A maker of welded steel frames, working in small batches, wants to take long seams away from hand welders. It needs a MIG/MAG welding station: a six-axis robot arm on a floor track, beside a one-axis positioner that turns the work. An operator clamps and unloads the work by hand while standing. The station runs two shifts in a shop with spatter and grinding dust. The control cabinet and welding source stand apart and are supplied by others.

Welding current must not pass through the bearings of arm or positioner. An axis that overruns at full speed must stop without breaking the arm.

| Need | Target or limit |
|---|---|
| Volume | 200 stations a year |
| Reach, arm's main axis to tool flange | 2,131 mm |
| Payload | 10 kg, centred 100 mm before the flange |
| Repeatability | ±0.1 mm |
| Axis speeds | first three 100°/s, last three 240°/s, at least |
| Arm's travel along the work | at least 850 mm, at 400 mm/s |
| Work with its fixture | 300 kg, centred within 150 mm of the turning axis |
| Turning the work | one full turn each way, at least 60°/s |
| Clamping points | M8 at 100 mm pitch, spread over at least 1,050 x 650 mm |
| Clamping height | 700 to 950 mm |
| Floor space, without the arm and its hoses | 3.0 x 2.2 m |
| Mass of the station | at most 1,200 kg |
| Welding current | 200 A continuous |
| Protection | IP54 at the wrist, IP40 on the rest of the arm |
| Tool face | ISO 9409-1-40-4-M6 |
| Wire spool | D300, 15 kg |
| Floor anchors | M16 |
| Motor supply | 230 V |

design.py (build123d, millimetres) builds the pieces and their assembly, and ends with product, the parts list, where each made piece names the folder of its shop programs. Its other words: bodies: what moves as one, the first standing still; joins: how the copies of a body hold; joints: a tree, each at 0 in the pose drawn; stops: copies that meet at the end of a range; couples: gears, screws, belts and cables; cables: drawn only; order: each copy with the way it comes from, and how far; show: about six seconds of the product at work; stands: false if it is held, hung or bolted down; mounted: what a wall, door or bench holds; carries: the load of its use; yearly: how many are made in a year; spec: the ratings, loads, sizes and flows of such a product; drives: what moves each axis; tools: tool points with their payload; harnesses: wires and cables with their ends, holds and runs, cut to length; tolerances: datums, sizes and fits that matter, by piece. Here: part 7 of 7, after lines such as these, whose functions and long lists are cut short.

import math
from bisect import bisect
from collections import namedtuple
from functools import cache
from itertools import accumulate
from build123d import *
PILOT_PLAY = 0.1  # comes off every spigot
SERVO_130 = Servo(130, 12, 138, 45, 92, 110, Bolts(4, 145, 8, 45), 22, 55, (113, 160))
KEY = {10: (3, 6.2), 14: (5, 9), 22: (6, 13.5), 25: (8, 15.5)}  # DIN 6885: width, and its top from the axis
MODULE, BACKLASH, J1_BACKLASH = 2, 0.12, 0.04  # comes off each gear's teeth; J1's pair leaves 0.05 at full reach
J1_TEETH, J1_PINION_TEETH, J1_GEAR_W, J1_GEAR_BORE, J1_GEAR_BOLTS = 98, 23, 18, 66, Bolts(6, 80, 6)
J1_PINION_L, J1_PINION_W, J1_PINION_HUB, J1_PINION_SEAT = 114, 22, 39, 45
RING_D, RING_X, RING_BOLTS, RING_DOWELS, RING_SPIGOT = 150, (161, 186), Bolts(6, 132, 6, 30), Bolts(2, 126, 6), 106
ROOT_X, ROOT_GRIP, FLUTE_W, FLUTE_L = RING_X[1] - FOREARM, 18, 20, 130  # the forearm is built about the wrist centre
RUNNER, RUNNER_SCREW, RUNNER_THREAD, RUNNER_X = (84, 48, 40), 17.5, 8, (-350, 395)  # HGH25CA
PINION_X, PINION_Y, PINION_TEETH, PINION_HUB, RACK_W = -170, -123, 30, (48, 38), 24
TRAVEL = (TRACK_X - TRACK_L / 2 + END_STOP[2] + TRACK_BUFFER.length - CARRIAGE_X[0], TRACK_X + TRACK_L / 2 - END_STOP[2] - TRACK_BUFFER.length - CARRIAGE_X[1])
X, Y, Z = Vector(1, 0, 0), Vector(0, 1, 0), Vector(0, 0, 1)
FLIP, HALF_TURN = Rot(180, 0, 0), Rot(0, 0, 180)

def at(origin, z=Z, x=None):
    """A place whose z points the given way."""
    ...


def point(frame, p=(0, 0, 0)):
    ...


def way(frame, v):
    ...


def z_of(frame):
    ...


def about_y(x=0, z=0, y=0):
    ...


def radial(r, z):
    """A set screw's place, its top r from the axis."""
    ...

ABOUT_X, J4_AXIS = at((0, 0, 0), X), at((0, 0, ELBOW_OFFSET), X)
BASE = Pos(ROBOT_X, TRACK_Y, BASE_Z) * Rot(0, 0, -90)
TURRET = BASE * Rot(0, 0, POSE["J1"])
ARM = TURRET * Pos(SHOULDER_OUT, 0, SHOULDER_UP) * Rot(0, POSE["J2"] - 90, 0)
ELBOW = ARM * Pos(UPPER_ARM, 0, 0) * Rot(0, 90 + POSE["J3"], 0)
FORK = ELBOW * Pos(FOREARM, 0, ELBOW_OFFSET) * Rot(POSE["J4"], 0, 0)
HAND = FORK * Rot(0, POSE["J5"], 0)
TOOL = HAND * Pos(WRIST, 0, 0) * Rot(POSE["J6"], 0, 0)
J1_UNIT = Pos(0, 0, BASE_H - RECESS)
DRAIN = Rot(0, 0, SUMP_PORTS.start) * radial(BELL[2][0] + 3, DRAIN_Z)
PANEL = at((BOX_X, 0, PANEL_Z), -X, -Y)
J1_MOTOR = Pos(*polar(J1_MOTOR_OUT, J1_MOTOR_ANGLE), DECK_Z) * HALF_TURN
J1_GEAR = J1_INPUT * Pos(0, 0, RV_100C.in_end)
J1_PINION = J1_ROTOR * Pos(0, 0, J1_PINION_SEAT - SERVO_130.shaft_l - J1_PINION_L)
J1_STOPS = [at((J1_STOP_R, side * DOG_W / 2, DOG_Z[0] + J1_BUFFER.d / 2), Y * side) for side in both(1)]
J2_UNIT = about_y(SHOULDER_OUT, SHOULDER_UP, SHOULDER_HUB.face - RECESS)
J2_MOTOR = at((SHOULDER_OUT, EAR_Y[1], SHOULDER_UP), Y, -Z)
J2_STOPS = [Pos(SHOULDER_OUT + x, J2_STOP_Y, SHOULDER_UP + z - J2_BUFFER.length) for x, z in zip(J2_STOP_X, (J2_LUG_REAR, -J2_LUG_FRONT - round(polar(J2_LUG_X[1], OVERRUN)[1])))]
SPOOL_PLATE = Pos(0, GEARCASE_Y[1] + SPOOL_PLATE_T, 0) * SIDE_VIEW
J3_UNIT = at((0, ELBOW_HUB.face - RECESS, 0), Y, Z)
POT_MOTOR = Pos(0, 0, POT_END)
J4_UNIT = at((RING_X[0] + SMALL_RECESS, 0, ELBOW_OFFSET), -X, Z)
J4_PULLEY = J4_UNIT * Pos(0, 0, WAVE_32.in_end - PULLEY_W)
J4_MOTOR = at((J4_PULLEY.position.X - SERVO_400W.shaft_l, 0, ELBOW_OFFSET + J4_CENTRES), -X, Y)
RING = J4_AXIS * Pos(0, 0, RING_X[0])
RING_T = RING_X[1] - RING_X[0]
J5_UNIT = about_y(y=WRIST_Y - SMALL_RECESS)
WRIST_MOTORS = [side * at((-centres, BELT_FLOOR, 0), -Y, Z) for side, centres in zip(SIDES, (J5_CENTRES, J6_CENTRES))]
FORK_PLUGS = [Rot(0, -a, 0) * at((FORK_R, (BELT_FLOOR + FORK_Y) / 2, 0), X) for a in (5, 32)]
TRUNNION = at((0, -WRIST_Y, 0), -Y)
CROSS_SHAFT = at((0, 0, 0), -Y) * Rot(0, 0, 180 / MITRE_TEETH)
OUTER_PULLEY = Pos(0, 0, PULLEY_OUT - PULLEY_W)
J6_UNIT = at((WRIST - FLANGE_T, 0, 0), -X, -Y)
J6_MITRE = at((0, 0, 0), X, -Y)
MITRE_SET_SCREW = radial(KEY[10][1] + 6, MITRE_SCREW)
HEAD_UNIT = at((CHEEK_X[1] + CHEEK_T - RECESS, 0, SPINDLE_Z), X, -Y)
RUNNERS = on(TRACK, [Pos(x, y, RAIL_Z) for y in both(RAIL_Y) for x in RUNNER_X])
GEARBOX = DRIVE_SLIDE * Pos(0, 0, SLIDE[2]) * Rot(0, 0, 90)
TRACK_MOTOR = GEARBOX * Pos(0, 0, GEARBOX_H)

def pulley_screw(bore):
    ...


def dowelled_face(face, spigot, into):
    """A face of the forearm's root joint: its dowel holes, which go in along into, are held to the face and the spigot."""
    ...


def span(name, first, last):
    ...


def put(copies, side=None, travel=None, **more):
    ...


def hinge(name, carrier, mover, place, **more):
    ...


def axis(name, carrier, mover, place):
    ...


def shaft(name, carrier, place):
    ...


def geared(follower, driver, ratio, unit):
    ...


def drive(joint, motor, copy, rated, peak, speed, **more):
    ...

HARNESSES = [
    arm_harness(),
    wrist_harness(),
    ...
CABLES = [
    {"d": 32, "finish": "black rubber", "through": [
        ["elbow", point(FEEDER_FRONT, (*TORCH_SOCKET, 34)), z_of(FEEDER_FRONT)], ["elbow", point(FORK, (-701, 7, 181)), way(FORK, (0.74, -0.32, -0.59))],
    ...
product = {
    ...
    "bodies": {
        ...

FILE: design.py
        "forearm": [
            "J4 reducer output-1", "J4 ring-1", "J4 cable tube-1", *span("Dowel", 1, 4), *span("J4 output screw", 1, 12), "Forearm-1", *span("Root screw", 1, 6),
            "J5 reducer case-1", *span("J5 case screw", 1, 8), "Far bearing outer ring-1", "Tie bar-1", "Motor plate-1", "Wrist servo stator-1", "Wrist servo brake-1",
            "Wrist servo encoder-1", *span("Small motor screw", 5, 8), *span("Plate screw", 1, 4), "J5 belt-1", "Motor plate-2", "Wrist servo stator-2",
            "Wrist servo brake-2", "Wrist servo encoder-2", *span("Small motor screw", 9, 12), *span("Plate screw", 5, 8), "J6 belt-1", "Wrist cover-1",
            *span("Wrist cover screw", 1, 6), "Wrist cover-2", *span("Wrist cover screw", 7, 12), *span("Fork plug", 1, 2), "Forearm extension-1", *span("Joint screw", 1, 8),
        ],
        "J4 input": ["J4 reducer input-1", "J4 pulley-1", "Hub set screw-1"],
        "J4 rotor": ["J4 servo rotor-1", "Motor pulley-1", "Hub set screw-2"],
        "J3 rotor": ["J3 reducer input-1", "Servo 110 rotor-2"],
        "wrist": [
            "Wrist housing-1", "Wrist O-ring-1", "J5 reducer output-1", *span("J5 output screw", 1, 8), "Trunnion-1", "Far bearing inner ring-1",
            *span("Cross bearing outer ring", 1, 2), *span("Trunnion screw", 1, 6), "Nose O-ring-1", "J6 reducer case-1", *span("J6 case screw", 1, 8),
            *span("Small grease plug", 5, 6), "Cross seal-1",
        ],
        "J5 input": ["J5 reducer input-1", "Key-3", "Wrist pulley-2", "Hub set screw-5"],
        "cross shaft": [
            *span("Cross bearing inner ring", 1, 2), "Cross shaft-1", *span("Key", 1, 2), "Mitre gear-1", "Hub set screw-3", "Wrist pulley-1", "Hub set screw-4",
        ],
        "flange": [
            "J6 reducer output-1", "Tool flange-1", *span("Flange screw", 1, 3), "Flange dowel-1", "Torch adapter-1", *span("Adapter screw", 1, 2), "Torch arm-1",
            *span("Torch arm screw", 1, 2), "Torch saddle-1", *span("Saddle screw", 1, 2), "Torch body-1", "Torch boot-1", "Torch cable nut-1", "Torch lock nut-1",
            "Torch neck nut-1", "Torch neck-1", "Torch nozzle-1", "Torch cap-1", *span("Clamp screw", 1, 2), *span("Torch dowel", 1, 5),
            "Insulating disc-1", *span("Short screw bush", 1, 2), *span("Long screw bush", 1, 2), *span("Torch washer", 1, 4),
        ],
        "J6 input": ["J6 reducer input-1", "Mitre shim-1", "Key-4", "Mitre gear-2", "Hub set screw-6"],
        "J5 rotor": ["Wrist servo rotor-1", "Motor pulley-2", "Hub set screw-7"],
        "J6 rotor": ["Wrist servo rotor-2", "Motor pulley-3", "Hub set screw-8"],
    },
    # Screws in the positioner's insulating bushes are set to 20 kN: 50 N m at M12, 65 at M16.
    # Screws are class 12.9 and set with threadlocker, plugs with thread sealant. Liquid gasket closes the reducers' output faces, the forearm's joint and the wrist covers.
    # Earth points, faced seats and what lies under shims or grout are bright and masked; so is the tail shaft with its end. The welding current goes from the frame through pad, shims, ledge, cheek, shaft and slip disc to the brush.
    "joins": [  # welds are MAG fillets and butts
        ["Bed side tube-1", "Bed end tube-1", "weld"], ["Bed side tube-1", "Bed end tube-2", "weld"], ["Bed side tube-1", "Bed cross tube-1", "weld"],
        ["Bed side tube-1", "Bed cross tube-2", "weld"], ["Bed side tube-1", "Bed cross tube-3", "weld"], ["Bed side tube-2", "Bed end tube-1", "weld"],
        ["Bed side tube-2", "Bed end tube-2", "weld"], ["Bed side tube-2", "Bed cross tube-1", "weld"], ["Bed side tube-2", "Bed cross tube-2", "weld"],
        ["Bed side tube-2", "Bed cross tube-3", "weld"], ["Bed foot-1", "Bed side tube-1", "weld"], ["Bed foot-2", "Bed side tube-1", "weld"],
        ["Bed foot-3", "Bed side tube-2", "weld"], ["Bed foot-4", "Bed side tube-2", "weld"], ["Column pad-1", "Bed side tube-1", "weld"],
        ["Column pad-1", "Bed side tube-2", "weld"], ["Column pad-2", "Bed side tube-1", "weld"], ["Column pad-2", "Bed side tube-2", "weld"],
        ["Deck-1", "Bed side tube-1", "weld"], ["Deck-1", "Bed side tube-2", "weld"], ["Deck-1", "Column pad-1", "weld"], ["Deck-1", "Column pad-2", "weld"],
        ["Tail column-1", "Column sole-1", "weld"], ["Tail column-1", "Column cap-1", "weld"], ["Tail column-1", "Bearing boss-1", "weld"],
        ["Head column-1", "Column sole-2", "weld"], ["Head column-1", "Column cap-2", "weld"], ["Head column-1", "Head boss-1", "weld"],
        ["Head cheek-1", "Ledge-2", "weld"], ["Tail cheek-1", "Ledge-1", "weld"], ["Tail cheek-1", "Tail shaft-1", "weld"],
        ["Frame side tube-1", "Frame end tube-1", "weld"], ["Frame side tube-1", "Frame end tube-2", "weld"], ["Frame side tube-2", "Frame end tube-1", "weld"],
        ["Frame side tube-2", "Frame end tube-2", "weld"], ["Frame pad-1", "Frame end tube-2", "weld"], ["Side strip-1", "Frame side tube-1", "weld"],
        ["End strip-1", "Frame end tube-1", "weld"], ["Frame pad-2", "Frame end tube-1", "weld"], ["Side strip-2", "Frame side tube-2", "weld"],
        ["End strip-2", "Frame end tube-2", "weld"],
        ["Brush pin-1", "Brush carrier-1", "press"], ["Return brush-1", "Brush carrier-1", "solder"],
        ["Cheek insulation-1", "Head cheek-1", "glue"],
        ["Track side tube-1", "Track end tube-1", "weld"], ["Track side tube-1", "Track end tube-2", "weld"], ["Track side tube-1", "Track cross tube-1", "weld"],
        ["Track side tube-1", "Track foot-1", "weld"], ["Track side tube-1", "Track foot-2", "weld"], ["Track side tube-1", "Track foot-3", "weld"],
        ["Track side tube-1", "Guard post-4", "weld"], ["Track side tube-1", "Guard post-3", "weld"],
        ["Track side tube-1", "Guard post-2", "weld"], ["Track side tube-1", "Guard post-1", "weld"], ["Track side tube-2", "Track end tube-1", "weld"],
        ["Track side tube-2", "Track end tube-2", "weld"], ["Track side tube-2", "Track cross tube-1", "weld"], ["Track side tube-2", "Track foot-1", "weld"],
        ["Track side tube-2", "Track foot-2", "weld"], ["Track side tube-2", "Track foot-3", "weld"],
        ["Track side tube-2", "Guard post-8", "weld"], ["Track side tube-2", "Guard post-7", "weld"], ["Track side tube-2", "Guard post-6", "weld"],
        ["Track side tube-2", "Guard post-5", "weld"],
        ["Seat sole-1", "Track side tube-1", "weld"], ["Seat sole-2", "Track side tube-2", "weld"],
        *[[f"Seat grout-{k}", f"Seat sole-{(k + 1) // 2}", "glue"] for k in range(1, 5)],
        ["End stop-1", "Track end tube-2", "weld"], ["End stop-2", "Track end tube-2", "weld"], ["End stop-3", "Track end tube-1", "weld"], ["End stop-4", "Track end tube-1", "weld"],
        ["End stop-1", "Guard post-1", "weld"], ["End stop-2", "Guard post-8", "weld"], ["End stop-3", "Guard post-5", "weld"], ["End stop-4", "Guard post-4", "weld"],
        ["Chain tray-1", "Track end tube-1", "weld"], ["Chain tray-1", "Track end tube-2", "weld"],
        *[[tube, sheet, "weld"] for tube in ("Carriage beam-1", "Carriage beam-2", "Short beam-1") for sheet in ("Carriage plate-1", "Plinth-1")],
        ["Tower gusset-1", "Chain tower-1", "weld"],
        ["Base pin-1", "Plinth-1", "press"], ["Base diamond pin-1", "Plinth-1", "press"],
        ["J1 cable tube-1", "Base-1", "press"], ["Cable funnel-1", "J1 cable tube-1", "press"], ["Lip seal-1", "Turret-1", "press"],
        ["Pinion quill-1", "Turret-1", "press"], ["Pinion bearing inner ring-1", "J1 pinion-1", "press"],
        ["Guide pin-1", "Elbow lid-1", "press"], ["Guide pin-2", "Elbow lid-1", "press"],
        ["J4 cable tube-1", "J4 ring-1", "press"], ["Dowel-1", "J4 ring-1", "press"], ["Dowel-2", "J4 ring-1", "press"],
        ["Dowel-3", "Forearm-1", "press"], ["Dowel-4", "Forearm-1", "press"],
        ["Far bearing inner ring-1", "Trunnion-1", "press"], ["Cross seal-1", "Trunnion-1", "press"],
        ["Cross bearing inner ring-1", "Cross shaft-1", "press"], ["Cross bearing inner ring-2", "Cross shaft-1", "press"],
        ["Flange dowel-1", "Tool flange-1", "press"],
        ["Elbow tie bar-1", "Elbow housing-1", "press"], ["Tie bar-1", "Forearm-1", "press"],
        ["Trunk mast-1", "Cable shelf-1", "weld"], ["Trunk guard-1", "Trunk mast-1", "weld"], ["Cable bush-1", "Trunk guard-1", "press"],
        ["Torch dowel-1", "Torch adapter-1", "press"], ["Torch dowel-2", "Torch adapter-1", "press"], ["Torch dowel-3", "Torch saddle-1", "press"], ["Torch dowel-4", "Torch saddle-1", "press"],
        ["Torch dowel-5", "Torch adapter-1", "press"], ["Torch cap-1", "Torch body-1", "clamp"],
        ["Pendant case-1", "Column cap-2", "rests"], ["Work clamp-1", "Deck-1", "rests"],
    ],
    "joints": [
        hinge("positioner", "ground", "frame", HEAD_UNIT, range=[-360, 360], after={"J3": -25}),  # the torch is lifted clear first
        {"name": "track", "type": "slide", "on": "ground", "moves": "carriage", "at": RUNNERS[0].position, "axis": X, "range": TRAVEL},
        axis("J1", "carriage", "turret", BASE * J1_UNIT),
        axis("J2", "turret", "upper arm", TURRET * J2_UNIT),
        axis("J3", "upper arm", "elbow", ELBOW * J3_UNIT),
        axis("J4", "elbow", "forearm", ELBOW * RING),
        axis("J5", "forearm", "wrist", FORK * about_y()),
        axis("J6", "wrist", "flange", TOOL * ABOUT_X),
        shaft("positioner rotor", "ground", HEAD_UNIT * POT_MOTOR),
        shaft("track pinion", "carriage", GEARBOX),
        shaft("track rotor", "carriage", TRACK_MOTOR),
        shaft("J1 gear", "turret", TURRET * J1_GEAR),
        shaft("J1 rotor", "turret", TURRET * J1_MOTOR),
        shaft("J2 rotor", "turret", TURRET * J2_MOTOR),
        shaft("J3 rotor", "elbow", ELBOW * J3_UNIT * POT_MOTOR),
        shaft("J4 input", "elbow", ELBOW * J4_PULLEY),
        shaft("J4 rotor", "elbow", ELBOW * J4_MOTOR),
        shaft("J5 input", "forearm", FORK * J5_UNIT),
        shaft("J5 rotor", "forearm", FORK * WRIST_MOTORS[0] * FLIP),
        shaft("J6 input", "wrist", HAND * J6_MITRE),
        shaft("cross shaft", "wrist", HAND * TRUNNION),
        shaft("J6 rotor", "forearm", FORK * WRIST_MOTORS[1] * FLIP),
    ],
    "stops": [{"joint": "track", "at": TRAVEL[0], "between": ["Carriage plate-1", "Buffer-1"]}, {"joint": "track", "at": TRAVEL[1], "between": ["Carriage plate-1", "Buffer-3"]}],
    "couples": [
        geared("positioner rotor", "positioner", 161, "Head reducer"),
        {"follows": "track pinion", "drive": "track", "ratio": -360 / (math.pi * MODULE * PINION_TEETH), "between": ["Track pinion-1", "Rack-1"]},
        geared("track rotor", "track pinion", 20, "Gearbox"),
        geared("J1 gear", "J1", 36.75, "J1 reducer"),
        {"follows": "J1 rotor", "drive": "J1 gear", "ratio": -J1_TEETH / J1_PINION_TEETH, "between": ["J1 pinion-1", "J1 gear-1"]},
        geared("J2 rotor", "J2", 121, "J2 reducer"),
        geared("J3 rotor", "J3", -121, "J3 reducer"),
        geared("J4 input", "J4", 50, "J4 reducer"),
        {"follows": "J4 rotor", "drive": "J4 input", "between": ["Motor pulley-1", "J4 pulley-1"], "belt": "J4 belt-1"},
        geared("J5 input", "J5", -80, "J5 reducer"),
        {"follows": "J5 rotor", "drive": "J5 input", "between": ["Motor pulley-2", "Wrist pulley-2"], "belt": "J5 belt-1"},
        geared("J6 input", "J6", -50, "J6 reducer"),
        {"follows": "cross shaft", "drive": "J6 input", "ratio": -1, "between": ["Mitre gear-1", "Mitre gear-2"]},
        {"follows": "J6 rotor", "drive": "cross shaft", "between": ["Motor pulley-3", "Wrist pulley-1"], "belt": "J6 belt-1"},  # the motor also follows J5, turn for turn
    ],
    "drives": [
        drive("positioner", "Servo 110", 1, 600, 1500, 70),
        drive("track", "Servo 130", 1, 2800, 8000, 470),
        drive("J1", "Servo 130", 2, 620, 1850, 110),
        drive("J2", "Shoulder servo", 1, 980, 2700, 146),
        drive("J3", "Servo 110", 2, 460, 1380, 134),
        drive("J4", "J4 servo", 1, 60, 180, 273),
        drive("J5", "Wrist servo", 1, 24, 51, 300),  # what the flat size 20 gear bears
        drive("J6", "Wrist servo", 2, 20, 44, 336, **{"with": "J5"}),
    ],
    "tools": [{"on": "Tool flange-1", "at": TOOL.position, "payload_kg": 10}],
    "carries": [{"on": ["Side strip-1", "Side strip-2"], "newtons": 3000}],
    "stands": False,
    "mounted": [*span("Bed foot", 1, 4), *span("Levelling foot", 1, 6)],  # each has holes for M16 floor anchors
    "harnesses": HARNESSES,
    "tolerances": {
        "J4 ring": dowelled_face(Pos(0, 0, RING_T), RING_SPIGOT - PILOT_PLAY, -1),
        "Forearm extension": dowelled_face(at((ROOT_X, 0, 0), X), RING_SPIGOT, 1),
    },
    "cables": CABLES,
    "order": [
        {"group": "bed", "steps": [
            put(["Bed side tube-1"]),
            put(span("Bed cross tube", 1, 3), Y, 100),
            put(["Bed side tube-2"], Y, 100),
            put(["Bed end tube-1"], X, 100),
            put(["Bed end tube-2"], -X, 100),
            put(span("Bed foot", 1, 4), -Z, 30),
            put(span("Column pad", 1, 2), Z, 30),
            put(["Deck-1"], Z, 30),
        ]},
        put(["@bed"]),
        put(span("Shim pack", 1, 12), Z, 10),
        {"group": "tailstock", "steps": [
            put(["Column sole-1"]),
            put(["Tail column-1"], Z, 30),
            put(["Column cap-1"], Z, 30),
            put(["Bearing boss-1"], X, 30),
        ]},
        put(["@tailstock"], Z, 50),
        {"group": "headstock", "steps": [
            put(["Column sole-2"]),
            put(["Head column-1"], Z, 30),
            put(["Column cap-2"], Z, 30),
            put(["Head boss-1"], -X, 30),
        ]},
        put(["@headstock"], Z, 50),
        put(span("Washer M12", 1, 12), Z, 10),
        put(span("Column screw", 1, 12), Z, 40),
        {"group": "Head pot", "steps": [
            put(["Motor pot-1"]),
            put(span("Small grease plug", 1, 2), X, 20),
        ]},
        put(["@Head pot"], -z_of(HEAD_UNIT), 100),
        {"group": "Head reducer", "steps": [
            put(["Head reducer case-1", "Head reducer output-1", "Head reducer input-1"]),
            put(["Pot O-ring-1"], X, 90),
        ]},
        put(["@Head reducer"], -z_of(HEAD_UNIT), 100),
        put(span("Head case screw", 1, 12), -X, 70),
        put(["Motor O-ring 95-1"], X, 10),
        put(["Servo 110 stator-1", "Servo 110 rotor-1", "Servo 110 brake-1", "Servo 110 encoder-1"], X, 220),
        put(span("Motor screw", 1, 4), X, 30),
        {"group": "head bracket", "steps": [
            put(["Head cheek-1"]),
            put(["Ledge-2"], -X, 30),
        ]},
        put(["@head bracket"], -X, 50),
        put(span("Cheek screw", 1, 9), -X, 130),
        put(["Cheek insulation-1"], -X, 30),
        put(["Tail insulation-1"], X, 30),
        put(["Tail bearing housing-1", "Tail bearing insert-1"], X, 50),
        put(span("Bearing bush", 1, 4), X, 110),
        put(span("Bearing washer", 1, 4), X, 110),
        put(span("Bearing screw", 1, 4), X, 110),
        {"group": "tail bracket", "steps": [
            put(["Tail cheek-1"]),
            put(["Ledge-1"], X, 30),
            put(["Tail shaft-1"], -X, 40),
            put(["Slip disc-1"], -X, 20),
            put(span("Slip disc screw", 1, 3), -X, 21),
        ]},
        put(["@tail bracket"], X, 260),
        put(["Bearing set screw-1"], Z, 20),
        {"group": "fixture frame", "steps": [
            put(["Frame side tube-1"]),
            put(span("Frame end tube", 1, 2), Y, 100),
            put(["Frame side tube-2"], Y, 100),
            put(span("Frame pad", 1, 2), -Z, 30),
            put(span("Side strip", 1, 2), Z, 30),
            put(span("End strip", 1, 2), Z, 30),
        ]},
        put(["Ledge insulation-1"], Z, 10),
        put(span("Shim pack", 13, 16), Z, 10),
        put(["@fixture frame"], Z, 260),
        put(span("Frame bush", 1, 2), -Z, 25),
        put(span("Washer M12", 13, 16), -Z, 10),
        put(span("Frame screw", 1, 2), -Z, 45),
        put(span("Head frame screw", 1, 2), -Z, 50),
        {"group": "return contact", "steps": [
            put(["Brush holder-1"]),
            put(["Brush spring-1"], X, 70),
            {"group": "brush", "steps": [put(["Brush carrier-1"]), put(["Return brush-1"], X, 20)]},
            put(["@brush"], X, 90),
            put(["Brush pin-1"], Y, 25),
        ]},
        put(["@return contact"], -X, 90),
        put(span("Holder washer", 1, 3), -X, 10),
        put(span("Holder screw", 1, 3), -X, 25),
        put(["Lug screw-1"], -X, 21),
        put(["Return clip-1"], -X, 30),
        put(["Return clip screw-1"], -X, 15),
        put(["Conduit gland-1"], X, 20),
        put(["Earth washer-1"], X, 10),
        put(["Earth screw-1"], X, 11),
        put(["Motor hood-1"], X, 90),
        put(span("Hood screw", 1, 4), X, 15),
        {"group": "track bed", "steps": [
            put(["Track side tube-1"]),
            put(["Track cross tube-1"], Y, 100),
            put(["Track side tube-2"], Y, 100),
            put(["Track end tube-1"], X, 120),
            put(["Track end tube-2"], -X, 120),
            put(span("Track foot", 1, 3), -Z, 30),
            put(span("Seat sole", 1, 2), Z, 30),
            put(span("End stop", 1, 4), Z, 30),
            put(span("Guard post", 1, 8), Z, 30),
            put(["Chain tray-1"], Z, 30),
            *[step for k in range(1, 7) for step in (
                {"group": f"leveller {k}", "steps": [put([f"Levelling foot-{k}"]), put([f"Lock nut-{k}"], Z, 50)]},
                put([f"@leveller {k}"], -Z, 30))],
        ]},
        put(["@track bed"], Y, 100),
        *[step for k in range(1, 5) for step in (
            {"group": f"seat {k}", "steps": [put([f"Rail seat-{k}"]), put(span("Seat jack screw", 6 * k - 5, 6 * k), Z, 20)]},
            put([f"@seat {k}"], Z, 30))],
        put(span("Seat screw", 1, 40), Z, 25),
        put(["Rail-1", "Runner-1", "Runner-2"], Z, 160),
        put(["Rail-2", "Runner-3", "Runner-4"], Z, 160),
        put(span("Rail screw", 1, 56), Z, 30),
        put(span("Rail screw", 57, 64), Z, 30, aside={copy: [2 * RUNNER[0], 0, 0] for copy in span("Runner", 1, 4)}),
        put(["Rack-1"], Z, 50),
        put(span("Rack screw", 1, 10), Z, 35),
        put(span("Buffer", 1, 2), X, 30),
        put(span("Buffer", 3, 4), -X, 30),
        put(span("Cable comb", 1, 2), Z, 160),
        put(span("Comb screw", 1, 4), Z, 160),
        put(["Earth washer-2"], Z, 10),
        put(["Earth screw-2"], Z, 11),
        {"group": "carriage", "steps": [
            put(["Carriage plate-1"]),
            put([*span("Carriage beam", 1, 2), "Short beam-1"], Z, 30),
            put(["Plinth-1"], Z, 30),
            put(["Base pin-1"], Z, 20),
            put(["Base diamond pin-1"], Z, 20),
        ]},
        put(["@carriage"], Z, 120),
        put(span("Runner washer", 1, 16), Z, 10),
        put(span("Runner screw", 1, 16), Z, 35),
        *[put([copy], in_place="poured") for copy in span("Seat grout", 1, 4)],
        {"group": "track drive", "steps": [
            put(["Drive slide-1"]),
            put(["Gearbox case-1", "Gearbox output-1", "Gearbox input-1"], Z, 80),
            put(span("Gearbox screw", 1, 4), -Z, 40),
            put(["Track pinion-1"], -Z, 50),
            put(["Pinion set screw-1"], Y, 20),
        ]},
        put(["@track drive"], Z, 100),
        put(["Mesh block-1"], Z, 30),
        put(span("Block screw", 1, 2), Z, 40),
        put(["Draw screw-1"], -Y, 35),
        put(span("Mesh jack screw", 1, 2), -Y, 25),
        put(span("Slide washer", 1, 4), Z, 10),
        put(span("Slide screw", 1, 4), Z, 35),
        put(["Servo 130 stator-1", "Servo 130 rotor-1", "Servo 130 brake-1", "Servo 130 encoder-1"], Z, 80),
        put(span("Motor screw", 5, 8), Z, 30),
        {"group": "tower", "steps": [
            put(["Chain tower-1"]),
            put(["Tower gusset-1"], -Y, 30),
        ]},
        put(["@tower"], Z, 50),
        put(span("Tower screw", 1, 2), Z, 25),
        put(["Chain lower run-1", "Energy chain-1", "Chain end-1", "Chain end-2"], Z, 30),
        put(span("Comb screw", 5, 6), Z, 140),
        put(span("Comb screw", 7, 8), Z, 140),
        put(["Guard-1"], -Y, 80),
        put(span("Guard screw", 1, 8), -Y, 17),
        put(["Guard-2"], Y, 80),
        put(span("Guard screw", 9, 16), Y, 17),
        put(["Hose post-1"], Z, 30),
        put(span("Hose post screw", 1, 2), Z, 30),
        put(["Hose clip-1"], Y, 50),
        put(["Hose clip screw-1"], Y, 15),
        {"group": "pedestal", "steps": [
            put(["Turret-1"]),
            put(["Lip seal-1"], -Z, 170),
            {"group": "J1 reducer", "steps": [
                put(["J1 reducer case-1", "J1 reducer output-1", "J1 reducer input-1"]),
                put(["J1 O-ring-1"], Z, 90),
                put(["J1 gear-1"], Z, 30),
                put(span("Gear screw", 1, 6), Z, 35),
            ]},
            put(["@J1 reducer"], -Z, 90),
            put(span("J1 case screw", 1, 14), -Z, 40),
            put(["Stop dog-1"], -Z, 20),
            put(span("Dog screw", 1, 2), -Z, 85),
            put(["J1 buffer-1"], way(TURRET, -Y), 25),
            put(["J1 buffer-2"], way(TURRET, Y), 25),
            put(["Pinion quill-1"], Z, 120),
            {"group": "base", "steps": [
                put(["Base-1"]),
                put(["J1 cable tube-1"], Z, 40),
                put(["Cable funnel-1"], -Z, 30),
                put(["Drain plug-1"], z_of(BASE * DRAIN), 20),
                put(["Trunk bracket-1"], -Z, 30),
                put(span("Bracket screw", 1, 2), Z, 30),
                put(["Earth bar-1"], -Z, 30),
                put(span("Earth bar screw", 1, 2), Z, 35),
                put(["Stop wedge-1"], Z, 20),
                put(span("Wedge screw", 1, 2), Z, 85),
            ]},
            put(["@base"], -Z, 240),
            put(span("J1 output screw", 1, 9), -Z, 55),
        ]},
        put(["@pedestal"], Z, 60),
        put(span("Base screw", 1, 4), Z, 50),
        put(span("Bond washer", 1, 3), Z, 10),
        put(span("Bond screw", 1, 3), Z, 21),
        put(["Motor O-ring 110-1"], Z, 10),
        {"group": "J1 motor", "steps": [
            put(["Servo 130 stator-2", "Servo 130 rotor-2", "Servo 130 brake-2", "Servo 130 encoder-2"]),
            {"group": "J1 pinion", "steps": [put(["J1 pinion-1"]), put(["Pinion bearing inner ring-1", "Pinion bearing outer ring-1"], Z, 100)]},
            put(["@J1 pinion"], -Z, 60),
            put(["Pinion set screw-2"], z_of(TURRET * J1_PINION * radial(KEY[SERVO_130.shaft][1] + 6, J1_PINION_L - 20)), 20),
        ]},
        put(["@J1 motor"], Z, 140),
        put(span("Motor screw", 9, 12), Z, 30),
        {"group": "J2 reducer", "steps": [
            put(["J2 reducer case-1", "J2 reducer output-1", "J2 reducer input-1"]),
            put(["J2 O-ring-1"], way(TURRET, Y), 90),
        ]},
        put(["@J2 reducer"], -z_of(TURRET * J2_UNIT), 90),
        put(span("J2 case screw", 1, 16), way(TURRET, -Y), 50),
        put(["Post stud-1"], Z, 25),
        put(["Shoulder stop post-1"], Z, 25),
        put(span("J2 buffer", 1, 2), Z, 25),
        {"group": "arm casting", "steps": [
            put(["Upper arm-1"]),
            put(["J3 buffer-1"], way(ARM, -Z), 30),
            put(["J3 buffer-2"], way(ARM, Z), 30),
            put(span("Hub plug", 1, 4), way(TURRET, -Y), 20),
        ]},
        put(["@arm casting"], -z_of(TURRET * J2_UNIT), 60),
        put(span("J2 output washer", 1, 12), way(TURRET, -Y), 80),
        put(span("J2 output screw", 1, 12), way(TURRET, -Y), 55),
        put(span("Grease plug", 1, 2), way(TURRET, Y), 20),
        put(["Motor O-ring 110-2"], way(TURRET, Y), 10),
        put(["Shoulder servo stator-1", "Shoulder servo rotor-1", "Shoulder servo brake-1", "Shoulder servo encoder-1"], way(TURRET, Y), 80),
        put(span("Motor screw", 13, 16), way(TURRET, Y), 30),
        put(span("Grease plug", 3, 4), Z, 20),
        {"group": "elbow unit", "steps": [
            put(["Elbow housing-1"]),
            {"group": "J4 reducer", "steps": [
                put(["J4 reducer case-1", "J4 reducer output-1", "J4 reducer input-1"]),
                put(["J4 pulley-1"], way(ELBOW, -X), 25),
                put(["Hub set screw-1"], way(ELBOW, Z), 20),
            ]},
            put(["@J4 reducer"], -z_of(ELBOW * J4_UNIT), 80),
            put(span("J4 case screw", 1, 12), way(ELBOW, X), 25),
            {"group": "lid", "steps": [put(["Elbow lid-1"]), put(span("Guide pin", 1, 2), way(ELBOW, -Z), 25)]},
            put(["@lid"], way(ELBOW, Z), 30),
            put(span("Lid screw", 1, 4), way(ELBOW, Z), 35),
            {"group": "J3 pot", "steps": [
                put(["Motor pot-2"]),
                put(span("Small grease plug", 3, 4), way(TURRET, Y), 20),
            ]},
            put(["@J3 pot"], -z_of(ELBOW * J3_UNIT), 100),
            {"group": "J3 reducer", "steps": [
                put(["J3 reducer case-1", "J3 reducer output-1", "J3 reducer input-1"]),
                put(["Pot O-ring-2"], way(TURRET, Y), 90),
            ]},
            put(["@J3 reducer"], -z_of(ELBOW * J3_UNIT), 100),
            put(span("J3 case screw", 1, 12), way(TURRET, -Y), 70),
            put(["Elbow tie bar-1"], way(TURRET, Y), 90),
            put(["Conduit gland-2"], way(TURRET, -Y), 20),
            put(span("Elbow stop post", 1, 2), way(TURRET, -Y), 20),
            put(span("Post screw", 1, 2), way(TURRET, -Y), 70),
        ]},
        put(["@elbow unit"], z_of(ELBOW * J3_UNIT), 60),
        put(span("J3 output washer", 1, 9), way(TURRET, -Y), 40),
        put(span("J3 output screw", 1, 9), way(TURRET, -Y), 40),
        put(["Motor O-ring 95-2"], way(TURRET, Y), 10),
        put(["Servo 110 stator-2", "Servo 110 rotor-2", "Servo 110 brake-2", "Servo 110 encoder-2"], way(TURRET, Y), 220),
        put(span("Motor screw", 17, 20), way(TURRET, Y), 30),
        {"group": "J4 flange", "steps": [
            put(["J4 ring-1"]),
            put(["J4 cable tube-1"], way(ELBOW, -X), 40),
            put(span("Dowel", 1, 2), way(ELBOW, X), 30),
        ]},
        put(["@J4 flange"], z_of(ELBOW * RING), 90),
        put(span("J4 output screw", 1, 12), way(ELBOW, X), 30),
        {"group": "forearm", "steps": [
            put(["Forearm-1"]),
            put(span("Dowel", 3, 4), way(FORK, -X), 20),
            put(["Forearm extension-1"], way(FORK, -X), 30),
            put(span("Joint screw", 1, 8), way(FORK, -X), 35),  # through the root's bore, with a bit on a 500 mm extension
        ]},
        put(["@forearm"], way(FORK, X), 40),
        *[put([copy], way(ELBOW, X), 45) for copy in span("Root screw", 1, 6)],
        {"group": "J4 motor", "steps": [
            put(["J4 hanger-1"]),
            put(["J4 servo stator-1", "J4 servo rotor-1", "J4 servo brake-1", "J4 servo encoder-1"], way(ELBOW, -X), 50),
            put(span("Small motor screw", 1, 4), way(ELBOW, -X), 17),
            put(["Motor pulley-1"], way(ELBOW, X), 25),
            put(["Hub set screw-2"], way(TURRET, Y), 20),
        ]},
        put(["@J4 motor"], path=[way(ELBOW, move) for move in ((0, 0, -19), (-30, 0, 0), (0, 0, -45), (-240, 0, 0))]),  # through the service window, with J3 and the forearm in place
        put(["J4 belt-1"], in_place="wound"),
        put(span("Hanger screw", 1, 2), way(ELBOW, Z), 35),
        put(span("Jack screw", 1, 2), way(ELBOW, Z), 30),
        put(["Wrist housing-1"], way(FORK, X), 130),
        put(["Wrist O-ring-1"], way(TURRET, -Y), 10),
        put(["J5 reducer case-1", "J5 reducer output-1", "J5 reducer input-1"], way(TURRET, Y), 60),
        put(span("J5 case screw", 1, 8), way(TURRET, Y), 21),
        put(span("J5 output screw", 1, 8), way(TURRET, -Y), 130),
        {"group": "cross spindle", "steps": [
            put(["Cross shaft-1"]),
            put(["Cross bearing outer ring-2", "Cross bearing inner ring-2"], -z_of(HAND * TRUNNION), 60),  # pressed by its inner ring, up to the collar
        ]},
        {"group": "cross drive", "steps": [
            put(["Trunnion-1"]),
            put(["Far bearing inner ring-1", "Far bearing outer ring-1"], way(TURRET, Y), 40),
            put(["Cross seal-1"], -z_of(HAND * TRUNNION), 20),
            put(["@cross spindle"], z_of(HAND * TRUNNION), 60),
            put(["Cross bearing outer ring-1", "Cross bearing inner ring-1"], -z_of(HAND * TRUNNION), 40),  # pressed by its inner ring, with the shaft's collar on the anvil
            put(span("Key", 1, 2), way(HAND * CROSS_SHAFT, X), 10),
            put(["Mitre gear-1"], way(TURRET, Y), 30),
            put(["Hub set screw-3"], z_of(HAND * CROSS_SHAFT * MITRE_SET_SCREW), 20),
        ]},
        put(["@cross drive"], z_of(HAND * TRUNNION), 80),
        put(span("Trunnion screw", 1, 6), way(TURRET, -Y), 30),
        put(["Wrist pulley-1"], way(TURRET, -Y), 25),
        put(["Hub set screw-4"], z_of(HAND * CROSS_SHAFT * OUTER_PULLEY * pulley_screw(10)), 20),
        put(["Key-3"], way(FORK, X), 10),
        put(["Wrist pulley-2"], way(TURRET, Y), 25),
        put(["Hub set screw-5"], way(ELBOW, X), 20),
        put(["Nose O-ring-1"], way(TOOL, X), 10),
        {"group": "J6 reducer", "steps": [
            put(["J6 reducer case-1", "J6 reducer output-1", "J6 reducer input-1"]),
            put(["Mitre shim-1"], way(TOOL, -X), 30),
            put(["Key-4"], way(HAND * J6_UNIT, X), 10),
            put(["Mitre gear-2"], way(TOOL, -X), 30),
            put(["Hub set screw-6"], way(TURRET, -Y), 20),
        ]},
        put(["@J6 reducer"], way(HAND, X), 70),
        put(span("J6 case screw", 1, 8), way(TOOL, X), 50),
        put(["Small grease plug-5"], way(TOOL, Z), 20),
        put(["Small grease plug-6"], way(TOOL, -Z), 12),
        put(["Tool flange-1"], way(TOOL, X), 20),
        put(span("Flange screw", 1, 3), way(TOOL, X), 21),
        put(["Flange dowel-1"], way(TOOL, X), 20),
        put(["Tie bar-1"], way(TURRET, -Y), 80),
        *[put([copy], z_of(FORK * place), 20) for copy, place in zip(span("Fork plug", 1, 2), FORK_PLUGS)],
        put(span("Shelf post", 1, 2), Z, 20),
        {"group": "shelf", "steps": [put(["Cable shelf-1"]), put(["Trunk mast-1"], Z, 20), put(["Trunk guard-1"], way(TURRET, X), 20)]},
        put(["@shelf"], Z, 300),
        put(span("Shelf screw", 1, 2), Z, 70),
        {"group": "spool bracket", "steps": [
            put(["Spool plate-1"]),
            put(["Spool holder-1", "Wire spool-1", "Spool lid-1"], way(TURRET, Y), 30),
            put(span("Spool screw", 1, 3), way(TURRET, -Y), 30),
            put(["Spool screw-4"], way(TURRET, Y), 30),
        ]},
        put(["@spool bracket"], -z_of(TURRET * SPOOL_PLATE), 40),
        put(span("Spool plate screw", 1, 4), way(TURRET, Y), 25),
        put(["Trunk clip-1"], Y, 20),
        put(["Clip screw-1"], Y, 13),
        put(["Cable bush-1"], Z, 20),
        put(["Trunk clip-2"], way(TURRET, -Y), 20),
        put(["Clip screw-2"], way(TURRET, -Y), 13),
        put(["Conduit clip-1"], Z, 40),
        put(["Clip screw-3"], Z, 13),
        put(["Branch clip-1"], way(TURRET, Y), 40),
        put(["Clip screw-4"], way(TURRET, Y), 13),
        put(["Conduit clip-2"], way(TURRET, -Y), 40),
        put(["Long clip screw-1"], way(TURRET, -Y), 17),
        put(["Earth washer-3"], way(TURRET, -Y), 10),
        put(["Arm earth screw-1"], way(TURRET, -Y), 15),
        put(["Conduit clip-3"], way(TURRET, -Y), 40),
        put(["Long clip screw-2"], way(TURRET, -Y), 17),
        {"group": "J5 motor", "steps": [
            put(["Motor plate-1"]),
            put(["Wrist servo stator-1", "Wrist servo rotor-1", "Wrist servo brake-1", "Wrist servo encoder-1"], way(TURRET, -Y), 40),
            put(span("Small motor screw", 5, 8), way(TURRET, -Y), 17),
            put(["Motor pulley-2"], way(TURRET, Y), 25),
            put(["Hub set screw-7"], way(ELBOW, Z), 20),
        ]},
        put(["@J5 motor"], -z_of(FORK * WRIST_MOTORS[0]), 125),
        put(span("Plate screw", 1, 4), way(TURRET, Y), 17),
        put(["J5 belt-1"], in_place="wound"),
        {"group": "J6 motor", "steps": [
            put(["Motor plate-2"]),
            put(["Wrist servo stator-2", "Wrist servo rotor-2", "Wrist servo brake-2", "Wrist servo encoder-2"], way(TURRET, Y), 40),
            put(span("Small motor screw", 9, 12), way(TURRET, Y), 17),
            put(["Motor pulley-3"], way(TURRET, -Y), 25),
            put(["Hub set screw-8"], way(ELBOW, -Z), 20),
        ]},
        put(["@J6 motor"], -z_of(FORK * WRIST_MOTORS[1]), 125),
        put(span("Plate screw", 5, 8), way(TURRET, -Y), 17),
        put(["J6 belt-1"], in_place="wound"),
        {"group": "socket panel", "steps": [
            put(["Socket panel-1"]),
            put(["Power socket-1"], Y, 30),
            put(["Signal socket-1"], Y, 30),
            put(span("Socket screw", 1, 8), Y, 13),
            put(["Earth washer-4"], -Y, 10),
            put(["Earth screw-3"], -Y, 11),
        ]},
        put(["@socket panel"], z_of(BASE * PANEL), 60),
        put(span("Panel screw", 1, 4), Y, 17),
        {"group": "battery", "steps": [
            put(["Battery cover-1"]),
            put(span("Board post", 1, 4), -Y, 10),
            put(["Battery board-1"], -Y, 20),
            put(span("Board screw", 1, 4), -Y, 11),
        ]},
        put(["@battery"], Y, 50),
        put(span("Battery cover screw", 1, 2), Y, 13),
        put(["Shoulder cap-1"], way(TURRET, -Y), 40),
        put(span("Hub cap screw", 1, 3), way(TURRET, -Y), 15),
        put(["Elbow cap-1"], way(TURRET, -Y), 40),
        put(span("Hub cap screw", 4, 6), way(TURRET, -Y), 15),
        put(["Elbow cover-1"], way(ELBOW, Y), 70),
        put(span("Elbow cover screw", 1, 5), way(TURRET, Y), 21),
        put(["Service cover-1"], way(ELBOW, -X), 20),
        put(span("Service cover screw", 1, 6), way(ELBOW, -X), 15),
        put(["Wrist cover-1"], way(TURRET, Y), 30),
        put(span("Wrist cover screw", 1, 6), way(TURRET, Y), 21),
        put(["Wrist cover-2"], way(TURRET, -Y), 30),
        put(span("Wrist cover screw", 7, 12), way(TURRET, -Y), 21),
        put(["Feeder plate-1"], way(ELBOW, Z), 30),
        put(span("Feeder plate screw", 1, 4), way(ELBOW, Z), 30),
        put(span("Insulator", 1, 4), way(ELBOW, Z), 20),
        put(["Wire feeder-1"], way(ELBOW, Z), 30),
        put(span("Feeder screw", 1, 4), way(ELBOW, Z), 35),
        put(["Insulating disc-1"], way(TOOL, X), 20),
        {"group": "adapter", "steps": [put(["Torch adapter-1"]), put(span("Torch dowel", 1, 2), way(TOOL, X), 20), put(["Torch dowel-5"], way(TOOL, -X), 20)]},
        put(["@adapter"], way(TOOL, X), 20),
        put(span("Short screw bush", 1, 2), way(TOOL, X), 25),
        put(span("Torch washer", 1, 2), way(TOOL, X), 10),
        put(span("Adapter screw", 1, 2), way(TOOL, X), 50),
        put(["Torch arm-1"], way(TOOL, X), 20),
        put(span("Long screw bush", 1, 2), way(TOOL, X), 40),
        put(span("Torch washer", 3, 4), way(TOOL, X), 10),
        put(span("Torch arm screw", 1, 2), way(TOOL, X), 60),
        {"group": "saddle", "steps": [put(["Torch saddle-1"]), put(span("Torch dowel", 3, 4), way(TOOL, -Z), 20)]},
        put(["@saddle"], way(TOOL, Z), 20),
        put(span("Saddle screw", 1, 2), way(TOOL, -Z), 30),
        put(["Torch body-1", "Torch boot-1", "Torch cable nut-1", "Torch lock nut-1", "Torch neck nut-1", "Torch neck-1", "Torch nozzle-1"], way(TOOL, Z), 40),
        put(["Torch cap-1"], way(TOOL, Z), 30),
        put(span("Clamp screw", 1, 2), way(TOOL, Z), 30),
        put(["Pendant case-1", "Pendant bezel-1", "Pendant screen-1", "Stop button-1"], Z, 40),
        put(["Work clamp-1"], Z, 40),
    ],
    "show": [
        {"move": {"J1": 25, "J2": -6, "J3": -22, "J5": -116, "track": -100}, "seconds": 1.2},
        {"move": {"positioner": -20, "J1": -31.4, "J2": 17.2, "J3": -8.1, "J4": 20, "J5": -22, "J6": -45}, "seconds": 1.4},
        {"move": {"track": 215, "J1": -13.1, "J2": 8.7, "J3": -2, "J4": 8, "J6": -25}, "seconds": 2.4, "steady": True},
        {"move": {"positioner": 0, "track": 0, "J1": 0, "J2": 0, "J3": 0, "J4": 0, "J5": 0, "J6": 0}, "seconds": 1.4},
    ],
    "spec": {
        "grams": 980000,
        "loads": [  # the stops' metal also bears a second run into a buffer that is already crushed
            {"on": "Stop dog-1", "newtons": 47000, "way": way(TURRET, -Y), "at": point(TURRET * J1_STOPS[1])},
            {"on": "Turret-1", "newtons": 50000, "way": -Z, "at": point(TURRET * J2_STOPS[1])},
            {"on": "Shoulder stop post-1", "newtons": 50000, "way": -Z, "at": point(TURRET * J2_STOPS[0])},
        ],
    },
}
